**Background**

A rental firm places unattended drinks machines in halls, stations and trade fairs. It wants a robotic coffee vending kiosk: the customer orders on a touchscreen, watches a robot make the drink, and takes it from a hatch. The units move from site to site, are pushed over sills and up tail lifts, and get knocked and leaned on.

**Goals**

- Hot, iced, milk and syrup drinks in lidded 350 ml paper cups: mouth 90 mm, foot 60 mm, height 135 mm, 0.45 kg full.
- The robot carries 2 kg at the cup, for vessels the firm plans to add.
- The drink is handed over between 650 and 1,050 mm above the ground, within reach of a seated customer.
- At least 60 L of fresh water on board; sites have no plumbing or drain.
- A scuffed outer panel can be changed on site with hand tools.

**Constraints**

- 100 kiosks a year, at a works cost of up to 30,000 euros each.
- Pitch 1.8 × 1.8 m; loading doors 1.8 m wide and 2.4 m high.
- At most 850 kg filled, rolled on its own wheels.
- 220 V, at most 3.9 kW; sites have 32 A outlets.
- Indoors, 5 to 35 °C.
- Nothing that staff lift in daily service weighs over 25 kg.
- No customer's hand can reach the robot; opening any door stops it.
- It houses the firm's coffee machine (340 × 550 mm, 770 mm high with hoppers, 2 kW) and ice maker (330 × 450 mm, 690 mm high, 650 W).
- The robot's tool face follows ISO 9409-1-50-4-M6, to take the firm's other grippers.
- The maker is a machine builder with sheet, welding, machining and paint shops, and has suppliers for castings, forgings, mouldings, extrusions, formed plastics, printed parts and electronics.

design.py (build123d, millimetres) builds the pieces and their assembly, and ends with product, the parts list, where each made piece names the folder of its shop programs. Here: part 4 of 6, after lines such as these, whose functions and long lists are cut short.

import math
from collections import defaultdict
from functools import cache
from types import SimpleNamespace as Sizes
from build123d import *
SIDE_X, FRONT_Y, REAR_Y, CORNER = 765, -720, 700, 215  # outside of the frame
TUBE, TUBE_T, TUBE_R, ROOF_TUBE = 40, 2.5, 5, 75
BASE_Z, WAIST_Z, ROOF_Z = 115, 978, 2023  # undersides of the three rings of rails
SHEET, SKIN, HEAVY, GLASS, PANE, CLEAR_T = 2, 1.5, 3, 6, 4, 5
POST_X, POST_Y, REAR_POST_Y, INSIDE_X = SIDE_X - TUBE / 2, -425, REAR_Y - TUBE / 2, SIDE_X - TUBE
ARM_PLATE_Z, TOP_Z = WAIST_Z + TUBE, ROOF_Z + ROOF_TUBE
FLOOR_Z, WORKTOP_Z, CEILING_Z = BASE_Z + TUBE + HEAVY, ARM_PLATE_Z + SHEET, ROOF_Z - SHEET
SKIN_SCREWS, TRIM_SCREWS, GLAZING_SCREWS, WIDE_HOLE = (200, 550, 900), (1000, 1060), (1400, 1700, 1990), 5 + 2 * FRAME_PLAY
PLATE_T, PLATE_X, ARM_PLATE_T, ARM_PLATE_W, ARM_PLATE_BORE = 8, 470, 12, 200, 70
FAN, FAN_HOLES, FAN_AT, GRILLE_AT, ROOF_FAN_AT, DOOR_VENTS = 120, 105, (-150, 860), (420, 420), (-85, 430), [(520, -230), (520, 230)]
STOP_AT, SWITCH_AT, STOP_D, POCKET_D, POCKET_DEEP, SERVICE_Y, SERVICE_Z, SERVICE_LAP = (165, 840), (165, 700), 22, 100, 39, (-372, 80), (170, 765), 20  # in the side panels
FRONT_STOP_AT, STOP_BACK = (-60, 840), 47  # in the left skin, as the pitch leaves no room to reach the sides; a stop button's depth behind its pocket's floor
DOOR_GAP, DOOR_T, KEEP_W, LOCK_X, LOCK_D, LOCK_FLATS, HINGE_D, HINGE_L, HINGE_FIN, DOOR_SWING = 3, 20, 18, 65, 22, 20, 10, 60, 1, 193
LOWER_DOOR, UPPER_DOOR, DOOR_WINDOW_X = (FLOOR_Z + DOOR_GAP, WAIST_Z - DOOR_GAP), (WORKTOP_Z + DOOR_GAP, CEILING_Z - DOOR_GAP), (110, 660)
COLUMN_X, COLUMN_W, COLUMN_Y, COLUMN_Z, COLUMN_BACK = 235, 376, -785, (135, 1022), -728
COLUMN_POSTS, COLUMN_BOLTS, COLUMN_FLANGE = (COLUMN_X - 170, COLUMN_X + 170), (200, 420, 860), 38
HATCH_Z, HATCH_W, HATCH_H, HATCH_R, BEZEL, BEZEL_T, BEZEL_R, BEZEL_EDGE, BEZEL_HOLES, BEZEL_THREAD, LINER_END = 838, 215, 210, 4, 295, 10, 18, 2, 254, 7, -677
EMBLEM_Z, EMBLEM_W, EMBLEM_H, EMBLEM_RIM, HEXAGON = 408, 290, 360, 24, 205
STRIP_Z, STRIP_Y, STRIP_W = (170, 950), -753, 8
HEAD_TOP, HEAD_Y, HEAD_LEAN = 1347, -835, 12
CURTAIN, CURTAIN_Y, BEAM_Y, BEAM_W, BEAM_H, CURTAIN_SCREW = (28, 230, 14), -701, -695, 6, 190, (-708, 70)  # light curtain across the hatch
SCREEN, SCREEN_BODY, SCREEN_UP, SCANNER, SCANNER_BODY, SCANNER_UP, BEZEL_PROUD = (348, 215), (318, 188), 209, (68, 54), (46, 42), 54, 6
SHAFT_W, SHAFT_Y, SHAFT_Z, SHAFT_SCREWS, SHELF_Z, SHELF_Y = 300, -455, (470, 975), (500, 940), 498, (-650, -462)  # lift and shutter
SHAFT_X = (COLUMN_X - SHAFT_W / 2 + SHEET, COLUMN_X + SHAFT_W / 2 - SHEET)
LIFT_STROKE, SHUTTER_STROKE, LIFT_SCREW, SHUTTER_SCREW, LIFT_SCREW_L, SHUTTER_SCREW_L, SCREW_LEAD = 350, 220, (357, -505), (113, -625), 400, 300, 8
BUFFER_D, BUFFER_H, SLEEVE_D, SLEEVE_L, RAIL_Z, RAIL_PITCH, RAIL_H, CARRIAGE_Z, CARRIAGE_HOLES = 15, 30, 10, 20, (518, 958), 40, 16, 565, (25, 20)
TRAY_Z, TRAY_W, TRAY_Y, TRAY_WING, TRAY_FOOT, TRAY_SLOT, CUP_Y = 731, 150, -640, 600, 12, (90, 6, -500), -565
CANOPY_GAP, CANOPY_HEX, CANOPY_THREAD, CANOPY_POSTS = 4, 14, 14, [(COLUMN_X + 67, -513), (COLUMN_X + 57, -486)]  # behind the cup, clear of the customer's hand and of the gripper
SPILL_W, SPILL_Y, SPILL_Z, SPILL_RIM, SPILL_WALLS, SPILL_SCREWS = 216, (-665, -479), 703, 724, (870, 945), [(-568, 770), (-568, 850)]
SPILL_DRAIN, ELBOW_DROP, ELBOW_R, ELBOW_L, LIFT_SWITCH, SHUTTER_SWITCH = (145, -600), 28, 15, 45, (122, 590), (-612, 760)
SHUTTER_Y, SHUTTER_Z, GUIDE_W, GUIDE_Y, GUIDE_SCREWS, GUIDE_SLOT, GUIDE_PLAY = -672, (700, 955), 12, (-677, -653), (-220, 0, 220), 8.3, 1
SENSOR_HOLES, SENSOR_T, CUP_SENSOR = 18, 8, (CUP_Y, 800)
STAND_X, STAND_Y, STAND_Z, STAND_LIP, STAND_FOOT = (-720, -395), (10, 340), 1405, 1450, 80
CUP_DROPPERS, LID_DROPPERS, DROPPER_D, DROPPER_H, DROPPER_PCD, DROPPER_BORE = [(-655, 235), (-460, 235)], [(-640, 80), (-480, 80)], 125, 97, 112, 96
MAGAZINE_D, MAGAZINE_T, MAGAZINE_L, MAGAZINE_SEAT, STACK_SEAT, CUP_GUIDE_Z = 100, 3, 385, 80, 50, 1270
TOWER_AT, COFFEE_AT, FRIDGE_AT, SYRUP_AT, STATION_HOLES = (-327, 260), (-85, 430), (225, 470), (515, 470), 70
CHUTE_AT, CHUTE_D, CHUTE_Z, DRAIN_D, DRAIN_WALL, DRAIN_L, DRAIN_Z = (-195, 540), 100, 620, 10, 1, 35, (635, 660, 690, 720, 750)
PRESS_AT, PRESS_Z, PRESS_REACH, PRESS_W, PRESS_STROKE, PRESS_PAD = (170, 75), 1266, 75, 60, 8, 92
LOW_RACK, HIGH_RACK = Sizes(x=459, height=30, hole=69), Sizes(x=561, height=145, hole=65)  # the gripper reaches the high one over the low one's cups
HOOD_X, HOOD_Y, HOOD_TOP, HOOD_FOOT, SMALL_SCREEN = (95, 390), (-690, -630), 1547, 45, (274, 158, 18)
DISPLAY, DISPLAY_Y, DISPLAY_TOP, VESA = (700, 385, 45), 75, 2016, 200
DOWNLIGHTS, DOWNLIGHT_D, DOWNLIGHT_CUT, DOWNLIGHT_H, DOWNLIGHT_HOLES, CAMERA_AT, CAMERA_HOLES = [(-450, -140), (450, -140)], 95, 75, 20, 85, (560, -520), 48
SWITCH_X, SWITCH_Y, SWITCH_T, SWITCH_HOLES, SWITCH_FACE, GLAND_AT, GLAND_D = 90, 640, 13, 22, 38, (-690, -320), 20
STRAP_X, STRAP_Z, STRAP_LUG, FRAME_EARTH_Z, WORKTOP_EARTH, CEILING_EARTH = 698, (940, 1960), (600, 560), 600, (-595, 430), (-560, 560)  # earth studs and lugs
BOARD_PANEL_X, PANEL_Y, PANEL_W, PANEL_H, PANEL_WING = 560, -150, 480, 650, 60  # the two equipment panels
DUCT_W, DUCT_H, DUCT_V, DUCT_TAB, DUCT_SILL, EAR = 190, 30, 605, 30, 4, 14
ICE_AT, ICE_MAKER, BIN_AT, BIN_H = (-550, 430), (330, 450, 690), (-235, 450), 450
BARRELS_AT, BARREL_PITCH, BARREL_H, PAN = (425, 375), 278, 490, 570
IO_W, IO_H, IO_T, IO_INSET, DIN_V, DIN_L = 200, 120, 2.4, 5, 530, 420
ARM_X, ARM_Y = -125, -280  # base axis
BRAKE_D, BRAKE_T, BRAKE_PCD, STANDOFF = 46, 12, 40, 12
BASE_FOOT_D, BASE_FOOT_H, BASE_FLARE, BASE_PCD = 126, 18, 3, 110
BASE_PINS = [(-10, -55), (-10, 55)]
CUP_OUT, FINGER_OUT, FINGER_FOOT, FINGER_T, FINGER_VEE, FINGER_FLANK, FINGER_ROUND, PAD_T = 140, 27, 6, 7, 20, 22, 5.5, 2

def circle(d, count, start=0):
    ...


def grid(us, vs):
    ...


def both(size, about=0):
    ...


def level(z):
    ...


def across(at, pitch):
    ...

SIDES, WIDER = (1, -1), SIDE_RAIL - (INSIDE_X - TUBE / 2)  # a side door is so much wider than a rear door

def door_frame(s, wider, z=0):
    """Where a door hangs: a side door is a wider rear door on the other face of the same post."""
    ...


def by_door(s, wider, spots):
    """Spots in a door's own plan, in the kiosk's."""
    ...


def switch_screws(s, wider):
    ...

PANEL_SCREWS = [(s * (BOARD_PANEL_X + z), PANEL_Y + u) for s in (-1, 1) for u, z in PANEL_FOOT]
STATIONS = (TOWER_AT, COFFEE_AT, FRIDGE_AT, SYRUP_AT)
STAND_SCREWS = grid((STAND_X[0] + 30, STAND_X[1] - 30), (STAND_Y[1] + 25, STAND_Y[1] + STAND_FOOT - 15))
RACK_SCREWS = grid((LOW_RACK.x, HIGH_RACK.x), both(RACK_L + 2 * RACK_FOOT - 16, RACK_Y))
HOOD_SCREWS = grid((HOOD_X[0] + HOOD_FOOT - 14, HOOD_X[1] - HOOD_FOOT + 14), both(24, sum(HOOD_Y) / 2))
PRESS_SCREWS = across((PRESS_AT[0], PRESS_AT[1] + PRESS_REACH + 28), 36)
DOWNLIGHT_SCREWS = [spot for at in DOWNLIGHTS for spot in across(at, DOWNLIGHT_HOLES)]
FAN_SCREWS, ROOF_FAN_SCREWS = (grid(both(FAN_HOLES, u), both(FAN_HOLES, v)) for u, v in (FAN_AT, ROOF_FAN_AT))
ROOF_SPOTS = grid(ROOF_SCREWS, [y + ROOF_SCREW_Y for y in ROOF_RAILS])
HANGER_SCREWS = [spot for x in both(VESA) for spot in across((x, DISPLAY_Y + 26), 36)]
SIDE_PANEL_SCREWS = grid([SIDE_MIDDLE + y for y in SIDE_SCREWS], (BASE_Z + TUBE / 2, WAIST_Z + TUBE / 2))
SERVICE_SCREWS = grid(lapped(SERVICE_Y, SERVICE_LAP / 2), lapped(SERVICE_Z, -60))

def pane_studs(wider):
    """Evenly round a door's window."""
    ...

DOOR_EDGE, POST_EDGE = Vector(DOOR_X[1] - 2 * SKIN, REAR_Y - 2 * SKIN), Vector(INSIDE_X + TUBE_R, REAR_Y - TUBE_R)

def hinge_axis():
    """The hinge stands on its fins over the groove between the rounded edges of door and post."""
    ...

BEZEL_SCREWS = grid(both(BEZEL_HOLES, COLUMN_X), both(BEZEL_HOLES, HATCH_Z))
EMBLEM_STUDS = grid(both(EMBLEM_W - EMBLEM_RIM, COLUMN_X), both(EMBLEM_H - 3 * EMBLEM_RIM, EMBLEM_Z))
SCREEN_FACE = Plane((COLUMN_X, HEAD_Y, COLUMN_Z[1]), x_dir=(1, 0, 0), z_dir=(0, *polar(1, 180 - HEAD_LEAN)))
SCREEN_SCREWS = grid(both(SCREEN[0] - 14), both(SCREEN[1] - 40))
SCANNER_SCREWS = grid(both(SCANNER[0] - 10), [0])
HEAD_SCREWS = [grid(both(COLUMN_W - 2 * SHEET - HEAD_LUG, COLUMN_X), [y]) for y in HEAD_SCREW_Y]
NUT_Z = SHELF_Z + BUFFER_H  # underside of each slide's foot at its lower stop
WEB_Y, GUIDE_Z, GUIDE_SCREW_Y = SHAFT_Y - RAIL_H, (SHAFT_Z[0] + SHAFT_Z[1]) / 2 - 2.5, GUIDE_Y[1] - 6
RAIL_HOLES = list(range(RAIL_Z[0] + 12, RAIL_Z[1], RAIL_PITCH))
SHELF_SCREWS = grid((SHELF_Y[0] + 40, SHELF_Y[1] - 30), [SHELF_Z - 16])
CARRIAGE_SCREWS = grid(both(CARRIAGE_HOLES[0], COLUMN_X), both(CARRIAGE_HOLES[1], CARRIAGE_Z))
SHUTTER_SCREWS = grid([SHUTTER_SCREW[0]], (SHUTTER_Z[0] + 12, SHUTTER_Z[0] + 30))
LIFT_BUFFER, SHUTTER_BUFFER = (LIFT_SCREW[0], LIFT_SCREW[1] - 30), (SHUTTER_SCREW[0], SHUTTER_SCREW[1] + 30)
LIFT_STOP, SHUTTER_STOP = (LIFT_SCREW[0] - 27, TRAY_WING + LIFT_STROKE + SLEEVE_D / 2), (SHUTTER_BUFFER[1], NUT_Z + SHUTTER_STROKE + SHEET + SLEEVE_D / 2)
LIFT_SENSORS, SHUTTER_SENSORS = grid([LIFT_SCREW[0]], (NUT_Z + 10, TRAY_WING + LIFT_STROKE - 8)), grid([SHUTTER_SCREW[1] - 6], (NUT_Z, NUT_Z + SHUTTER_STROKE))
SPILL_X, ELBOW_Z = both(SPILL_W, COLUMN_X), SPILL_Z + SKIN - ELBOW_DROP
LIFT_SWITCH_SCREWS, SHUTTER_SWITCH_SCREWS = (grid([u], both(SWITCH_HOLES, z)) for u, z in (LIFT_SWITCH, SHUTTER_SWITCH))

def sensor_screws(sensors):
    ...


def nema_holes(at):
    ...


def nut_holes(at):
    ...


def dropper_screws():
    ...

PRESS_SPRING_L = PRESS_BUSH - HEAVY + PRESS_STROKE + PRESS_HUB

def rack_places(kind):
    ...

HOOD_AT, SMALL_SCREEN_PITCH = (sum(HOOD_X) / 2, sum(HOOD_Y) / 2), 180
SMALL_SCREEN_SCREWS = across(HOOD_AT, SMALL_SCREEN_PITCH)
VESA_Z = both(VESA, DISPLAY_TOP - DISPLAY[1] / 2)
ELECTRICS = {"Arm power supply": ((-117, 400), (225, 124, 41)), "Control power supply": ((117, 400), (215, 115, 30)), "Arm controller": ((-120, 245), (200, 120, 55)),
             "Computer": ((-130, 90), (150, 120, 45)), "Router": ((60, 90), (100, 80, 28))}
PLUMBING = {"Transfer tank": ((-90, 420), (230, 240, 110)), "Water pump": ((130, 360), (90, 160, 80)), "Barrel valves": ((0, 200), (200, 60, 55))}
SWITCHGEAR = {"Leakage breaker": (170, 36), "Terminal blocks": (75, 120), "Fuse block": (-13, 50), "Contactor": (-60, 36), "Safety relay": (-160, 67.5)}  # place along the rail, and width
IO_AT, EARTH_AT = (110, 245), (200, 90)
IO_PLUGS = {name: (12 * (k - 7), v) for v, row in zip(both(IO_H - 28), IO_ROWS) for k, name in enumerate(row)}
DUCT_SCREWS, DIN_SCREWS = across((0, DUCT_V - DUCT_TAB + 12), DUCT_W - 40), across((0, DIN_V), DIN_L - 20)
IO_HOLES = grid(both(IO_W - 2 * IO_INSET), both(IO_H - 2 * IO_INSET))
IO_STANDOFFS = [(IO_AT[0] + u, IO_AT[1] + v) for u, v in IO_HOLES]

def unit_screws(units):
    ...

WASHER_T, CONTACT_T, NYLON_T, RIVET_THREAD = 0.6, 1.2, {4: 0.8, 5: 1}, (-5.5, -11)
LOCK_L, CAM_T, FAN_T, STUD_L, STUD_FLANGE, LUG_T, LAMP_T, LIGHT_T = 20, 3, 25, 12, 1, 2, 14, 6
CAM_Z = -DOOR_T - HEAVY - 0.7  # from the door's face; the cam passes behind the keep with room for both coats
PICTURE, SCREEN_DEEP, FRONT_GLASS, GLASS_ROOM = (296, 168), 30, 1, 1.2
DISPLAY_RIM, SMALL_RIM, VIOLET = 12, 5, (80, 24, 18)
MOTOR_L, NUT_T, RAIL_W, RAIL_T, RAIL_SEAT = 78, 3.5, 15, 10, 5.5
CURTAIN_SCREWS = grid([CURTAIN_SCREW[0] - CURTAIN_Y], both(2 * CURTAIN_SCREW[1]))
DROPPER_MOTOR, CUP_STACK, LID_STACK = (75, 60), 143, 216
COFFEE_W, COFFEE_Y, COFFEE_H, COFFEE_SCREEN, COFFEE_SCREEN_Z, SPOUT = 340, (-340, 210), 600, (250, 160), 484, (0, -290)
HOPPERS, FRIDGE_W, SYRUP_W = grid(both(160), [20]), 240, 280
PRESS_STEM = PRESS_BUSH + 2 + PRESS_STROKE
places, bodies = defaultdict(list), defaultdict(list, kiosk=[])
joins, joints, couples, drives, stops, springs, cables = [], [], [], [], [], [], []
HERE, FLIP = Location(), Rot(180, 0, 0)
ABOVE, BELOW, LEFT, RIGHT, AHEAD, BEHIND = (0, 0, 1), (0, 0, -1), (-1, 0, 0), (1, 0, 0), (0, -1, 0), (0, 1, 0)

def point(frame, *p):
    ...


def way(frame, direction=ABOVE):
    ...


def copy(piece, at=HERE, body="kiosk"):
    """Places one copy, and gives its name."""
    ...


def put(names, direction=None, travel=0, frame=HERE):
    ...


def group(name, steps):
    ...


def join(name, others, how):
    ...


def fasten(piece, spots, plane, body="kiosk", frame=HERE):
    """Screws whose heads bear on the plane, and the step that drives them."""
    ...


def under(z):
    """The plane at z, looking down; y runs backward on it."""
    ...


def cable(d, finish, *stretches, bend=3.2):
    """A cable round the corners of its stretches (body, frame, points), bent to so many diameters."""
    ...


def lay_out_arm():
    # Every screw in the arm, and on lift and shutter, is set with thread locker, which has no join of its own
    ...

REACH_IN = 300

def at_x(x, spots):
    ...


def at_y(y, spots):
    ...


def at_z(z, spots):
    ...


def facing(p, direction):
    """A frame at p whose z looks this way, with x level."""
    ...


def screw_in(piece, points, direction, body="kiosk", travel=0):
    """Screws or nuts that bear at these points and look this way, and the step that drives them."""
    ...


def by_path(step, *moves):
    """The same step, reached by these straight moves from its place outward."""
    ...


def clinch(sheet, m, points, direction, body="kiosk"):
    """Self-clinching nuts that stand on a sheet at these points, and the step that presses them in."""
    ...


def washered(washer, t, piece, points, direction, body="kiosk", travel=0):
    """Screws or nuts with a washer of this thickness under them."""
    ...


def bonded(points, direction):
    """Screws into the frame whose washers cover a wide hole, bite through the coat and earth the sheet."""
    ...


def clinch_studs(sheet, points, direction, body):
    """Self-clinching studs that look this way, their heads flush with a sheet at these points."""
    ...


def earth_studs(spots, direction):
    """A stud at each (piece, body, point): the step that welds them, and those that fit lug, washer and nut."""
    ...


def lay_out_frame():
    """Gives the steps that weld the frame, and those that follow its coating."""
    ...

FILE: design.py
def lay_out_lift():
    (x0, x1), rear = SHAFT_X, facing((COLUMN_X, SHAFT_Y, 0), AHEAD)
    shaft, shelf, rail, carriage = copy("Lift shaft"), copy("Motor shelf"), copy("Lift rail", rear), copy("Lift carriage", rear * Pos(0, CARRIAGE_Z), "lift")
    tray, mat = copy("Lift tray", HERE, "lift"), copy("Cup mat", Pos(COLUMN_X, CUP_Y, TRAY_Z), "lift")
    shutter, bracket, rib = copy("Shutter", HERE, "shutter"), copy("Shutter bracket", HERE, "shutter"), copy("Shutter rib", Pos(COLUMN_X, SHUTTER_Y, HATCH_Z), "shutter")
    drink = copy("Cup", Pos(COLUMN_X, CUP_Y, TRAY_Z + PAD_T), "lift")
    join(drink, mat, "rests")
    join(mat, tray, "glue")
    join(rib, shutter, "glue")
    guides = [copy("Shutter guide", Pos(x0, 0, GUIDE_Z)), copy("Shutter guide", Pos(x1, 0, GUIDE_Z) * Rot(0, 180, 0))]
    lower = [copy("Rubber buffer", Pos(*at, SHELF_Z)) for at in (LIFT_BUFFER, SHUTTER_BUFFER)]
    tops = ((SHAFT_Y, at_y, LIFT_STOP, AHEAD), (x0, at_x, SHUTTER_STOP, RIGHT))
    upper = [copy("Stop sleeve", facing(*on(wall, [spot]), out)) for wall, on, spot, out in tops]
    motors, nut_screws = [], []
    for name, at, reach, foot, low, high in (("lift", LIFT_SCREW, (0, LIFT_STROKE), tray, lower[0], upper[0]), ("shutter", SHUTTER_SCREW, (-SHUTTER_STROKE, 0), bracket, lower[1], upper[1])):
        face, z, spins = Pos(*at, SHELF_Z - SHEET), NUT_Z - reach[0], f"{name} screw"
        motor, spindle, flanged = (copy(f"{name.title()} {part}", *where) for part, *where in (("motor", face), ("screw", face, spins), ("nut", Pos(*at, z), name)))
        motors += [put([motor, spindle, flanged], BELOW, LIFT_SCREW_L + 20), screw_in("Button screw M3x6", at_z(SHELF_Z, nema_holes(at)), ABOVE)]
        nut_screws.append(screw_in("Button screw M3x6", at_z(z + (HEAVY if foot == tray else SHEET), nut_holes(at)), ABOVE, name))
        axis = {"on": "kiosk", "at": [*at, z], "axis": list(ABOVE)}
        joints.extend([{"name": name, "type": "slide", "moves": name, "range": list(reach), **axis}, {"name": spins, "type": "hinge", "moves": spins, **axis}])
        stops.extend({"joint": name, "at": end, "between": [foot, buffer]} for end, buffer in zip(reach, (low, high)))
        couples.append({"follows": spins, "drive": name, "ratio": -360 / SCREW_LEAD, "between": [spindle, flanged], "unit": True})
        rated, peak = {"lift": (100, 120), "shutter": (40, 48)}[name]  # the shutter's driver is set to 0.6 A, so that it stalls on a hand
        drives.append({"joint": name, "by": [motor, spindle], "rated": rated, "peak": peak, "speed": 80, "brake": True})
    walls = [(x0 - SHEET, LEFT), (x1 + SHEET, RIGHT)]
    sensors = []
    for piece, on, wall, spots, out in (("End sensor", at_y, SHAFT_Y, LIFT_SENSORS, AHEAD), ("End sensor", at_x, x0, SHUTTER_SENSORS, RIGHT), ("Cup sensor", at_x, x1, [CUP_SENSOR], LEFT)):
        sensors += [clinch(shaft, 3, on(wall - sum(out) * SHEET, sensor_screws(spots)), tuple(-v for v in out)), put([copy(piece, facing(p, out)) for p in on(wall, spots)], out, 20),
                    screw_in("Button screw M3x12", on(wall + sum(out) * SENSOR_T, sensor_screws(spots)), out)]
    stop_screws = [screw_in("Button screw M5x10", on(wall - sum(out) * SHEET, [spot]), tuple(-v for v in out)) for wall, on, spot, out in tops]
    rail_screws = grid([COLUMN_X], RAIL_HOLES[::2])
    pan, elbow = copy("Spill pan"), copy("Drain elbow", Pos(*SPILL_DRAIN, SPILL_Z + SKIN))
    spacers = [[copy("Pan spacer", facing(p, out)) for p in at_x(x, SPILL_SCREWS)] for x, out in zip(SPILL_X, (LEFT, RIGHT))]
    grommet = copy("Grommet", facing((SPILL_DRAIN[0], SHAFT_Y + SHEET, ELBOW_Z), BEHIND))
    # One safety switch is made while the lift is down, the other while the shutter is shut
    down = Plane((LIFT_SWITCH[0], SHAFT_Y, LIFT_SWITCH[1]), x_dir=BELOW, z_dir=AHEAD).location
    shut = Plane((SPILL_X[1], *SHUTTER_SWITCH), x_dir=ABOVE, z_dir=RIGHT).location
    magnets = [copy("Door magnet", down * Pos(0, SWITCH_FACE + 11, RAIL_H - SWITCH_T), "lift"), copy("Door magnet", shut * Pos(0, SHUTTER_SWITCH[0] - SHUTTER_Y - PANE - SWITCH_T / 2, 2), "shutter")]
    join(pan, elbow, "weld")
    join(shaft, grommet, "snap")
    join(tray, magnets[0], "glue")
    join(shutter, magnets[1], "glue")
    return [group("motors", [put(shelf), clinch(shelf, 4, at_z(SHELF_Z - SHEET, [LIFT_BUFFER, SHUTTER_BUFFER]), BELOW), clinch(shelf, 4, at_x(x0 + SHEET, SHELF_SCREWS), RIGHT),
                             clinch(shelf, 4, at_x(x1 - SHEET, SHELF_SCREWS), LEFT), *motors, put(lower, ABOVE, 10)]),
            group("tray", [put(tray), clinch_studs(tray, at_z(TRAY_Z - HEAVY, CANOPY_POSTS), ABOVE, "lift"), put(mat, ABOVE, 10), put(magnets[0], BEHIND, 10)]),
            group("spill pan", [put(pan), put(elbow, BELOW, 10), clinch(pan, 4, at_x(SPILL_X[1] - SKIN, SHUTTER_SWITCH_SCREWS), LEFT), put(spacers[0], LEFT, 10), put(spacers[1], RIGHT, 10),
                                screw_in("Button screw M4x8", at_x(SPILL_X[0] + SKIN, SPILL_SCREWS), RIGHT), screw_in("Button screw M4x8", at_x(SPILL_X[1] - SKIN, SPILL_SCREWS), LEFT),
                                put(copy("Door switch", shut), RIGHT, 10), screw_in("Screw M4x20", at_x(SPILL_X[1] + SWITCH_T, SHUTTER_SWITCH_SCREWS), RIGHT)]),
            group("shutter", [put(bracket), clinch(bracket, 4, at_y(SHUTTER_Y + PANE + SHEET, SHUTTER_SCREWS), BEHIND, "shutter"), put(shutter, AHEAD, 10), put(rib, AHEAD, 10), put(magnets[1], BEHIND, 10),
                              screw_in("Button screw M4x8", at_y(SHUTTER_Y, SHUTTER_SCREWS), AHEAD, "shutter")]),
            group("lift", [put(shaft), clinch(shaft, 3, at_y(SHAFT_Y + SHEET, rail_screws), BEHIND),
                           clinch(shaft, 4, at_y(SHAFT_Y + SHEET, LIFT_SWITCH_SCREWS), BEHIND), put(grommet, BEHIND, 10),
                           put(copy("Door switch", down), AHEAD, 20), screw_in("Screw M4x20", at_y(SHAFT_Y - SWITCH_T, LIFT_SWITCH_SCREWS), AHEAD),
                           *sensors, put([rail, carriage], AHEAD, 30), screw_in("Screw M3x10", at_y(SHAFT_Y - RAIL_SEAT, rail_screws), AHEAD),
                           put("@tray", AHEAD, 230), screw_in("Button screw M3x6", at_y(WEB_Y - HEAVY, CARRIAGE_SCREWS), AHEAD, "lift"),
                           put("@spill pan", AHEAD, 230), *(screw_in("Button screw M4x8", at_x(x, SPILL_SCREWS), out) for x, out in walls),
                           put(guides, AHEAD, 40), *(screw_in("Button screw M4x12", at_x(x, grid([GUIDE_SCREW_Y], [GUIDE_Z + z for z in GUIDE_SCREWS])), out) for x, out in walls),
                           put("@motors", BELOW, 450), *(screw_in("Button screw M4x6", at_x(x, SHELF_SCREWS), out) for x, out in walls), put("@shutter", ABOVE, 290), *nut_screws,
                           put(upper[0], AHEAD, 8), put(upper[1], RIGHT, 8), *stop_screws]),
            put("@lift", RIGHT, SIDE_X), screw_in("Button screw M5x16", at_y(FRONT_Y + TUBE + SHEET, grid(COLUMN_POSTS, SHAFT_SCREWS)), BEHIND, travel=REACH_IN), put(drink, ABOVE, 320),
            put([copy("Canopy post", Pos(*at) * Rot(0, 0, 30), "lift") for at in CANOPY_POSTS], ABOVE, 320),
            put(copy("Lift canopy", HERE, "lift"), ABOVE, 20), *washered("Contact washer", CONTACT_T, "Button screw M5x16", at_z(WORKTOP_Z, CANOPY_POSTS), ABOVE, "lift")]


PANELS = {s: Plane((s * BOARD_PANEL_X, PANEL_Y, FLOOR_Z), x_dir=(0, s, 0), z_dir=(s, 0, 0)).location for s in SIDES}
GEAR_PITCH = 40  # between the two contactors


def lay_out_services():
    steps = []
    for s, wall, units in ((-1, "Electrical panel", ELECTRICS), (1, "Water panel", PLUMBING)):
        at = PANELS[s]
        nuts = ((3, IO_STANDOFFS), (4, DIN_SCREWS + unit_screws(units)), (5, [EARTH_AT])) if s < 0 else ((4, unit_screws(units)),)
        build = [put(copy(wall, at)), *(clinch(f"{wall}-1", m, [point(at, *spot, -SHEET) for spot in spots], (-s, 0, 0)) for m, spots in nuts),
                 put([copy(name, at * Pos(*spot)) for name, (spot, _) in units.items()], ABOVE, 20, at), fasten("Button screw M4x8", unit_screws(units), level(SHEET), frame=at)]
        if s < 0:
            rail, io = copy("DIN rail", at * Pos(0, DIN_V)), at * Pos(*IO_AT)
            gear = [copy(name, at * Pos(u, DIN_V)) for name, (u, _) in SWITCHGEAR.items()] + [copy("Contactor", at * Pos(SWITCHGEAR["Contactor"][0] - GEAR_PITCH, DIN_V))]
            join(rail, gear, "snap")
            build += [put(rail, ABOVE, 20, at), fasten("Button screw M4x6", DIN_SCREWS, level(1), frame=at), put(gear, ABOVE, 20, at),
                      fasten("Standoff", IO_HOLES, level(0), frame=io), put(copy("IO board", io * Pos(0, 0, STANDOFF)), ABOVE, 20, at),
                      fasten("Button screw M3x6", IO_HOLES, level(STANDOFF + IO_T), frame=io), put(copy("Earth lug", at * Pos(*EARTH_AT)), ABOVE, 10, at),
                      fasten("Toothed washer", [EARTH_AT], level(LUG_T), frame=at), fasten("Button screw M5x8", [EARTH_AT], level(LUG_T + WASHER_T), frame=at)]
        steps += [group(wall, build), put(f"@{wall}", (s, 0, 0), 300)]
    duct = copy("Cable duct", Pos(0, PANEL_Y, FLOOR_Z + DUCT_V))
    pan, floor = copy("Barrel pan", Pos(*BARRELS_AT, FLOOR_Z)), "Floor-1"
    barrels = [copy("Water barrel", Pos(x, y, FLOOR_Z + SKIN)) for x, y in grid(both(BARREL_PITCH, BARRELS_AT[0]), both(BARREL_PITCH, BARRELS_AT[1]))]
    standing = [copy("Ice maker", Pos(*ICE_AT, FLOOR_Z)), copy("Waste bin", Pos(*BIN_AT, FLOOR_Z))]
    join(floor, [pan, *standing], "rests")
    join(pan, barrels, "rests")
    linings = {s: copy("Edge grommet", PANELS[s]) for s in SIDES}
    join("Water panel-1", linings[1], "snap")
    join("Electrical panel-1", linings[-1], "snap")
    return steps + [screw_in("Button screw M5x8", at_z(FLOOR_Z + SHEET, PANEL_SCREWS), ABOVE, travel=PANEL_H + 20),
                    group("duct", [put(duct), *(clinch(duct, 5, [point(PANELS[s], *spot, -2 * SHEET) for spot in DUCT_SCREWS], (-s, 0, 0)) for s in SIDES)]), put("@duct", ABOVE, 90),
                    *(fasten("Button screw M5x8", DUCT_SCREWS, level(0), frame=PANELS[s]) for s in SIDES), *(put(linings[s], (s, 0, 0), 10) for s in SIDES),
                    put(copy("Cable gland", Pos(*GLAND_AT) * under(FLOOR_Z - HEAVY)), BELOW, 15), put(copy("Gland nut", Pos(*GLAND_AT, FLOOR_Z)), ABOVE, 15),
                    put(standing[1], LEFT, SIDE_X), put(standing[0], LEFT, SIDE_X), put(pan, RIGHT, SIDE_X), {"put": barrels, "path": [[0, 0, 40], [SIDE_X, 0, 0]]}]


def lay_out_stations():
    def on_top(piece, at, z=0):
        return copy(piece, Pos(*at, WORKTOP_Z + z))

    stand, cheeks = copy("Dispenser stand"), [copy("Stand cheek", Pos(x, 0)) for x in (STAND_X[0] - HEAVY, STAND_X[1])]
    guides = [copy("Cup guide", Pos(*at)) for at in CUP_DROPPERS]
    join(stand, cheeks + guides, "weld")
    spots = CUP_DROPPERS + LID_DROPPERS
    droppers = [copy("Cup dropper" if at in CUP_DROPPERS else "Lid dropper", Pos(*at, STAND_Z)) for at in spots]
    tubes = [copy("Magazine tube", Pos(*at, STAND_Z + MAGAZINE_SEAT)) for at in spots]
    stacks = {at: copy("Cup stack" if at in CUP_DROPPERS else "Lid stack", Pos(*at, STAND_Z + STACK_SEAT)) for at in CUP_DROPPERS + LID_DROPPERS[1:]}
    bag = copy("Cup bag", Pos(*CUP_DROPPERS[1], STAND_Z + STACK_SEAT + CUP_STACK))
    for at, dropper, tube in zip(spots, droppers, tubes):
        join(dropper, [tube, stacks[at]] if at in stacks else tube, "rests")
    join(bag, stacks[CUP_DROPPERS[1]], "rests")
    tower, coffee = on_top("Ice tower", TOWER_AT), on_top("Coffee machine", COFFEE_AT)
    appliances = [tower, on_top("Drip tray", TOWER_AT), coffee, copy("Coffee screen", Pos(*COFFEE_AT, WORKTOP_Z) * facing((0, COFFEE_Y[0] - 10 + FRONT_GLASS, COFFEE_SCREEN_Z), AHEAD)),
                  *(on_top("Bean hopper", (COFFEE_AT[0] + x, COFFEE_AT[1] + y), COFFEE_H) for x, y in HOPPERS)]
    others = [on_top("Milk fridge", FRIDGE_AT), on_top("Syrup unit", SYRUP_AT)]
    bracket, bush = copy("Press bracket"), copy("Press bush", Pos(*PRESS_AT, PRESS_Z))
    stem, pad = copy("Press stem", Pos(*PRESS_AT, PRESS_Z + 2), "lid press"), copy("Press pad", Pos(*PRESS_AT, PRESS_Z + 2 - PRESS_STEM), "lid press")
    ends = [[*PRESS_AT, PRESS_Z - HEAVY - z] for z in (PRESS_SPRING_L, 0)]
    spring = copy("Press spring", Pos(*ends[0]))
    join(bush, bracket, "press")
    joints.append({"name": "lid press", "type": "slide", "on": "kiosk", "moves": "lid press", "at": ends[0], "axis": list(ABOVE), "range": [0, PRESS_STROKE]})
    stops.extend({"joint": "lid press", "at": at, "between": [mover, bush]} for at, mover in ((0, stem), (PRESS_STROKE, pad)))
    springs.append({"copy": spring, "from": ["lid press", ends[0]], "to": ["kiosk", ends[1]]})
    racks, cup, box, lid, hood = [copy("Low rack"), copy("High rack")], on_top("Cup", rack_places(LOW_RACK)[0]), copy("Clear box"), copy("Clear box lid"), copy("Lift hood")
    join(cup, "Worktop-1", "rests")
    join(box, [lid, "Worktop-1"], "glue")
    w, h, deep = SMALL_SCREEN
    small = facing((HOOD_AT[0], HOOD_AT[1] + deep / 2, HOOD_TOP - CLEAR_T - h / 2), AHEAD)
    monitor, lamp = [copy("Small display", small), copy("Small picture", small * Pos(0, 0, deep - FRONT_GLASS))], copy("Violet lamp", small * Pos(0, -h / 2 - VIOLET[1] / 2))
    join(lamp, monitor[0], "glue")
    rear = [group("dispensers", [put(stand), put(cheeks[0], LEFT, 10), put(cheeks[1], RIGHT, 10), put(guides, BELOW, 10), put(droppers, ABOVE, 110),
                                 screw_in("Button screw M4x8", at_z(STAND_Z - HEAVY, dropper_screws()), BELOW), put(stacks.values(), ABOVE, 200), put(bag, ABOVE, 20), put(tubes, ABOVE, 450)]),
            put("@dispensers", AHEAD, 1200), screw_in("Button screw M5x8", at_z(WORKTOP_Z + HEAVY, STAND_SCREWS), ABOVE),
            group("lid press", [put(bracket), put(bush, ABOVE, 20), put(stem, ABOVE, 45), put(spring, BELOW, 45), put(pad, BELOW, 15)]),
            put("@lid press", ABOVE, 30), by_path(screw_in("Button screw M5x8", at_z(WORKTOP_Z + HEAVY, PRESS_SCREWS), ABOVE), (0, 0, 300), (0, -950, 0)),
            put(appliances[:2], AHEAD, 1100), put(appliances[2:], AHEAD, 1400), {"put": others, "path": [[0, 0, 260], [0, -1400, 0]]},
            screw_in("Screw M6x12", at_z(ARM_PLATE_Z, [spot for at in STATIONS for spot in across(at, STATION_HOLES)]), BELOW, travel=60)]
    return rear, [put(racks, AHEAD, 480), screw_in("Button screw M4x6", at_z(WORKTOP_Z + SHEET, RACK_SCREWS), ABOVE), put(cup, ABOVE, 50),
            group("clear box", [put(box), put(lid, ABOVE, 10)]), put("@clear box", AHEAD, 480),
            group("hood", [put(hood), put(monitor, AHEAD, 50), *washered("Nylon washer M4", NYLON_T[4], "Button screw M4x12", at_z(HOOD_TOP, SMALL_SCREEN_SCREWS), ABOVE), put(lamp, BELOW, 10)]),
            put("@hood", AHEAD, 120), *washered("Nylon washer M4", NYLON_T[4], "Button screw M4x12", at_z(WORKTOP_Z + CLEAR_T, HOOD_SCREWS), ABOVE)]


def lay_out_ceiling():
    screen = facing((0, DISPLAY_Y, DISPLAY_TOP - DISPLAY[1] / 2), AHEAD)
    return [put([copy("Downlight", Pos(*at, CEILING_Z)) for at in DOWNLIGHTS], BELOW, 25), screw_in("Button screw M3x6", at_z(ROOF_Z, DOWNLIGHT_SCREWS), ABOVE),
            put(copy("Camera", Pos(*CAMERA_AT, CEILING_Z)), BELOW, 20), screw_in("Button screw M4x8", at_z(ROOF_Z, across(CAMERA_AT, CAMERA_HOLES)), ABOVE),
            put(copy("Fan", Pos(*ROOF_FAN_AT, ROOF_Z)), ABOVE, 80), screw_in("Button screw M4x10", at_z(CEILING_Z, ROOF_FAN_SCREWS), BELOW),
            group("display", [put([copy("Upper display", screen), copy("Upper picture", screen * Pos(0, 0, DISPLAY[2] - FRONT_GLASS))]),
                              put([copy("Display hanger", Pos(x, 0)) for x in both(VESA)], BEHIND, 10), screw_in("Screw M6x12", at_y(DISPLAY_Y + HEAVY, grid(both(VESA), VESA_Z)), BEHIND)]),
            put("@display", AHEAD, 860), by_path(screw_in("Button screw M5x8", at_z(CEILING_Z - HEAVY, HANGER_SCREWS), BELOW), (0, 0, -30), (-500, 0, 0), (0, -900, 0))]


# Name, added width, span, the deck that carries the safety switch and the way off it, and the height of the earth stud
DOORS = (("Lower", 0, LOWER_DOOR, FLOOR_Z, ABOVE, STRAP_Z[0]), ("Upper", 0, UPPER_DOOR, CEILING_Z, BELOW, STRAP_Z[1]), ("Side", WIDER, UPPER_DOOR, CEILING_Z, BELOW, STRAP_Z[1]))


def door_stud(s, wider, z):
    return *by_door(s, wider, [(STRAP_X, REAR_Y - SKIN)])[0], z


def lay_out_doors():
    """Gives the steps that hang the bare doors before the frame is coated, and those that fit them out."""
    welding, steps, (hx, hy) = [], [], hinge_axis()
    for tier, wider, zs, deck_z, off_deck, strap_z in DOORS:
        for number, (s, hand) in enumerate(zip(SIDES, ("right", "left")), 1):
            name, post, mid = f"{tier.lower()} {hand} door", f"Rear post-{number}", door_frame(s, wider, sum(zs) / 2)
            lock, face, out, inward = f"{name} lock", mid * facing((LOCK_X - wider, REAR_Y, 0), BEHIND), way(mid, BEHIND), way(mid, AHEAD)
            door, keep = copy(f"{tier} door", mid, name), copy("Door keep", mid * Pos(-wider, 0))
            switch = Plane((*by_door(s, wider, [(SWITCH_X - wider, SWITCH_Y)])[0], deck_z), x_dir=Vector(out).cross(Vector(off_deck)), z_dir=off_deck).location
            magnet = copy("Door magnet", switch * Pos(0, REAR_Y - DOOR_T + 9 - SWITCH_Y, DOOR_GAP + SKIN), name)
            join(keep, f"Side post-{number}" if wider else f"{tier} mullion-1", "weld")
            join(door, magnet, "glue")
            hinges, pivot = [], by_door(s, wider, [(hx, hy)])[0]
            for z in (zs[0] + 120, zs[1] - 120):
                fixed, swinging = (Plane((*pivot, z), x_dir=way(mid, (edge.X - hx, edge.Y - hy, 0)), z_dir=ABOVE).location for edge in (POST_EDGE, DOOR_EDGE))
                hinges += [copy("Hinge pin", fixed), copy("Hinge barrel", swinging, name)]
                joins.extend([[hinges[-2], post, "weld"], [hinges[-1], door, "weld"]])
            joints.extend([{"name": name, "type": "hinge", "on": "kiosk", "moves": name, "at": [*pivot, zs[0]], "axis": way(mid, BELOW), "range": [0, DOOR_SWING], "after": {lock: 90}, "holds_by": "hand"},
                           {"name": lock, "type": "hinge", "on": name, "moves": lock, "at": point(face, 0, 0, 0), "axis": out, "range": [0, 90], "holds_by": [f"Lock {part}-{len(places['Lock barrel']) + 1}" for part in ("spindle", "barrel")]}])
            stops.extend([{"joint": name, "at": 0, "between": [door, keep]}, {"joint": name, "at": DOOR_SWING, "between": [door, post]}])
            straps = [(door, name, door_stud(s, wider, strap_z))]
            if tier == "Lower":
                straps.append((post, "kiosk", (s * POST_X, REAR_Y - TUBE, strap_z)))
                welding += [put(keep, out, 30), put(door, out, 40)]
            else:
                studs, pane = ([point(mid, x, y, z) for x, z in pane_studs(wider)] for y in (REAR_Y, REAR_Y - SKIN - PANE))
                welding += [put(keep, out, 30), group(name, [put(door), clinch_studs(door, studs, inward, name)]), put(f"@{name}", out, 40)]
                steps += [put(copy("Side pane" if wider else "Door pane", mid, name), inward, 90), *washered("Nylon washer M5", NYLON_T[5], "Nut M5", pane, inward, name, 60)]
            earth, fittings = earth_studs(straps, inward)
            welding += [put(hinges, out, 20), earth]
            steps += [put(magnet, inward, 90), put(copy("Door switch", switch), inward, 90), screw_in("Screw M4x20", at_z(deck_z + off_deck[2] * SWITCH_T, switch_screws(s, wider)), off_deck),
                      put([copy("Lock barrel", face, name), copy("Lock spindle", face, lock)], out, 30), put(copy("Lock nut", face * under(-SKIN), name), inward, 60),
                      put(copy("Lock cam", face, lock), inward, 60), fasten("Button screw M5x10", [(0, 0)], under(CAM_Z - CAM_T), lock, face) | {"travel": 60}, *fittings]
    return welding, steps


def lay_out_column():
    (x0, x1), inside = both(COLUMN_W, COLUMN_X), COLUMN_Y + SHEET
    column, housing, cheeks = copy("Column"), copy("Screen housing"), [copy("Screen cheek", Pos(x, 0)) for x in (x0, x1 - SHEET)]
    liners = [copy("Hatch liner", Pos(COLUMN_X, 0, HATCH_Z) * Rot(0, turn, 0)) for turn in (0, 180)]
    plate, diffuser, studs = copy("Emblem panel"), copy("Emblem diffuser"), [copy("Weld stud", facing(p, BEHIND)) for p in at_y(COLUMN_Y, EMBLEM_STUDS)]
    strips = [copy("Light strip", Plane((x, STRIP_Y, sum(STRIP_Z) / 2), x_dir=(0, 1, 0), z_dir=out).location) for x, out in ((x0 + SHEET, LEFT), (x1 - SHEET, RIGHT))]
    floor = copy("Column floor", Pos(COLUMN_X, COLUMN_Y, COLUMN_Z[0]))
    join(column, [*liners, *cheeks, floor], "weld")
    lugs, nuts, head_screws = [], [], []
    for spots, z, out, inward in zip(HEAD_SCREWS, (HEAD_TOP, COLUMN_Z[1]), (ABOVE, BELOW), (BELOW, ABOVE)):
        for spot, cheek in zip(spots, cheeks):
            lugs.append(copy("Screen lug", facing((*spot, z + inward[2] * SHEET), inward)))
            join(cheek, lugs[-1], "weld")
            nuts.append(clinch(lugs[-1], 4, [(*spot, z + inward[2] * 2 * SHEET)], inward))
        head_screws.append(screw_in("Button screw M4x8", at_z(z, spots), out))
    curtain = []
    for piece, s in zip(("Curtain sender", "Curtain receiver"), SIDES):
        bar = Plane((COLUMN_X + s * (HATCH_W / 2 + SKIN), CURTAIN_Y, HATCH_Z), x_dir=BEHIND, z_dir=(s, 0, 0)).location
        curtain += [put(copy(piece, bar), ABOVE, 10, bar), fasten("Button screw M3x6", CURTAIN_SCREWS, under(-SKIN), frame=bar)]
    join(plate, studs, "weld")
    join(plate, diffuser, "glue")
    join(column, strips, "glue")
    fit_strips = [{"put": [light], "path": [[inward, 0, 0], [0, 110, 0]]} for light, inward in zip(strips, (45, -45))]  # through the open back, past the flanges
    units = []
    for name, glass, up, screws in (("Touchscreen", "Touchscreen picture", SCREEN_UP, SCREEN_SCREWS), ("Scanner", "Scanner window", SCANNER_UP, SCANNER_SCREWS)):
        at = SCREEN_FACE.location * Pos(0, up)
        parts = [copy(name, at), copy(glass, at * Pos(0, 0, BEZEL_PROUD - FRONT_GLASS))]
        join(*parts, "glue")
        units += [put(parts, ABOVE, 40, at), fasten("Button screw M3x6", screws, under(-SHEET), frame=at)]
    return [group("emblem", [put(plate), put(studs, BEHIND, 10), put(diffuser, AHEAD, 10)]),
            group("column", [put(column), clinch(column, 5, at_y(FRONT_Y - SKIN - SHEET, grid(COLUMN_POSTS, COLUMN_BOLTS)), AHEAD),
                             put(liners[0], BEHIND, 70), put(liners[1], BEHIND, 70), put(floor, BELOW, 10), put(cheeks, ABOVE, 10), put(lugs, AHEAD, 110), *nuts, *curtain, *fit_strips,
                             put(copy("Hatch bezel", facing((COLUMN_X, COLUMN_Y, HATCH_Z), AHEAD)), AHEAD, 10), screw_in("Button screw M3x8", at_y(inside, BEZEL_SCREWS), BEHIND),
                             put("@emblem", AHEAD, 15), put(copy("Emblem lamp", facing((COLUMN_X, inside, EMBLEM_Z), AHEAD)), BEHIND, 70), screw_in("Nut M5", at_y(inside + SHEET, EMBLEM_STUDS), BEHIND)]),
            put("@column", AHEAD, 60), group("screen", [put(housing), *units]), put("@screen", AHEAD, 110), *head_screws,
            screw_in("Screw M5x50", [(x, FRONT_Y + TUBE + SHEET * (z > SHAFT_Z[0]), z) for x, z in grid(COLUMN_POSTS, COLUMN_BOLTS)], BEHIND, travel=REACH_IN + 40)]


def lay_out_skin():
    def post_screws(piece, out, zs):
        return [screw_in(piece, at_x(s * (SIDE_X + out), grid([POST_Y], zs)), (s, 0, 0)) for s in SIDES]

    glazing, trims, roof, fascia = copy("Glazing"), [copy("Left trim"), copy("Right trim")], copy("Roof", Pos(0, 0, TOP_Z)), copy("Fascia")
    join(glazing, trims, "glue")
    join(roof, fascia, "weld")
    skin, stop = copy("Left skin"), facing((FRONT_STOP_AT[0], FRONT_Y - SKIN + POCKET_DEEP, FRONT_STOP_AT[1]), AHEAD)
    pocket = copy("Stop pocket", stop)
    join(skin, pocket, "glue")
    front_ = [group(skin, [put(skin), put(pocket, AHEAD, 50), put(copy("Stop button", stop), AHEAD, 95), put(copy("Stop button nut", stop * under(-HEAVY)), BEHIND, 50)]),
              put(f"@{skin}", AHEAD, 320), put(copy("Right skin"), AHEAD, 320), *post_screws("Button screw M5x16", SKIN, SKIN_SCREWS), put(glazing, AHEAD, 320),
              *(step for s in SIDES for step in washered("Nylon washer M5", NYLON_T[5], "Button screw M5x20", at_x(s * (SIDE_X + GLASS), grid([POST_Y], GLAZING_SCREWS)), (s, 0, 0))),
              put(trims, AHEAD, 320), *post_screws("Button screw M5x20", GLASS + SKIN, TRIM_SCREWS)]
    rest = []
    for s in SIDES:
        out, inward, inner, outer = (s, 0, 0), (-s, 0, 0), s * SIDE_X, s * (SIDE_X + SHEET)
        wall, (sunk, lower) = copy("Side panel", Pos((inner + outer) / 2, 0)), (facing((outer - s * POCKET_DEEP, *at), out) for at in (STOP_AT, SWITCH_AT))
        pockets = [copy("Stop pocket", at) for at in (sunk, lower)]
        join(wall, pockets, "glue")
        if s < 0:
            name, reach = "main switch", [0, 90]
            pair, knob = [copy("Main switch shaft", lower, name), copy("Main switch", lower)], copy("Main switch knob", lower, name)
            join(knob, pair[0], "press")
            switch = [put(pair, inward, 35), put(copy("Stop button nut", lower), out, 50), put(knob, out, 50)]
        else:
            name, reach = "key switch", [-45, 45]
            pair = [copy("Key", lower, name), copy("Key switch", lower)]
            switch = [put(pair, out, 95), put(copy("Stop button nut", lower * under(-HEAVY)), inward, 50)]
        joints.append({"name": name, "type": "hinge", "on": "kiosk", "moves": name, "at": point(lower, 0, 0, 0), "axis": list(inward), "range": reach, "holds_by": pair})
        # Toothed washers bite through the coat, and earth the cover
        rest += [group(wall, [put(wall), clinch(wall, 5, at_x(inner, SERVICE_SCREWS), inward), put(copy("Fan", facing((inner, *FAN_AT), inward)), inward, 10),
                              screw_in("Button screw M4x10", at_x(outer, FAN_SCREWS), out), put(pockets, out, 50), put(copy("Stop button", sunk), out, 95),
                              put(copy("Stop button nut", sunk * under(-HEAVY)), inward, 50), *switch]),
                 put(f"@{wall}", out, 115), *bonded(at_x(outer, SIDE_PANEL_SCREWS), out), put(copy("Service cover", Pos(outer + s * SHEET / 2, 0)), out, 10),
                 *washered("Toothed washer", WASHER_T, "Button screw M5x8", at_x(outer + s * SHEET, SERVICE_SCREWS), out)]
    return front_, rest + [group("roof", [put(roof), put(fascia, BELOW, 10)]), put("@roof", ABOVE, 90), *bonded(at_z(TOP_Z + SHEET, ROOF_SPOTS), ABOVE)]

def lay_out():
    """Places every copy; gives the point where the gripper holds a cup, and the order of assembly."""
    cup, arm = lay_out_arm()
    (frame, decks), (doors, locks), services, (front_, rest) = lay_out_frame(), lay_out_doors(), lay_out_services(), lay_out_skin()
    seat = Pos(ARM_X, ARM_Y, ARM_PLATE_Z)
    pins = [copy("Dowel 5x12", seat * Pos(*at, -6.5)) for at in BASE_PINS]
    join("Arm plate-1", pins, "press")
    fit_arm = [arm, put(pins, ABOVE, 10), {"put": ["@arm"], "path": [[0, 0, 20], [0, -700, 0]]}, fasten("Screw M6x20", circle(BASE_PCD, 4, 45), under(-ARM_PLATE_T), frame=seat) | {"travel": 60}]
    rear_stations, front_stations = lay_out_stations()
    lay_cables()
    return cup, [*frame, *doors, *decks, *locks, *lay_out_lift(), *rear_stations, *lay_out_ceiling(), *fit_arm, *front_stations, *front_, *lay_out_column(), *services, *rest]


# ---------------------------------------------------------------- cables and hoses of the cabinet
MAINS, EARTH, DATA, SIGNAL, HOSE, DRAIN = (7, "grey rubber"), (4, "green rubber"), (4.5, "black rubber"), (3, "black rubber"), (6, "white silicone"), (DRAIN_D + 4, "grey silicone")
OUT_W, LOW_Z, TRUNK_Z, HOSE_Z, VOID_Z, UNDER_LIFT = 140, 835, 900, 940, ROOF_Z + ROOF_TUBE / 2, 400


def terminal(name, du=0, dv=0):
    """Where a cable leaves a unit: its panel."""
    if name in IO_PLUGS:
        return -1, IO_AT[0] + IO_PLUGS[name][0], IO_AT[1] + IO_PLUGS[name][1], STANDOFF + IO_T
    if name in SWITCHGEAR:
        return -1, SWITCHGEAR[name][0] + du, DIN_V + math.copysign(32, dv), 50
    (u, v), size = (ELECTRICS | PLUMBING)[name]
    return (-1 if name in ELECTRICS else 1), u + du, v + dv, size[2]


def out_of(side_, u, v, w):
    return [point(PANELS[side_], u, v, w), point(PANELS[side_], u, v, OUT_W)]


def lead(kind, *points):
    cable(*kind, ("kiosk", HERE, points))
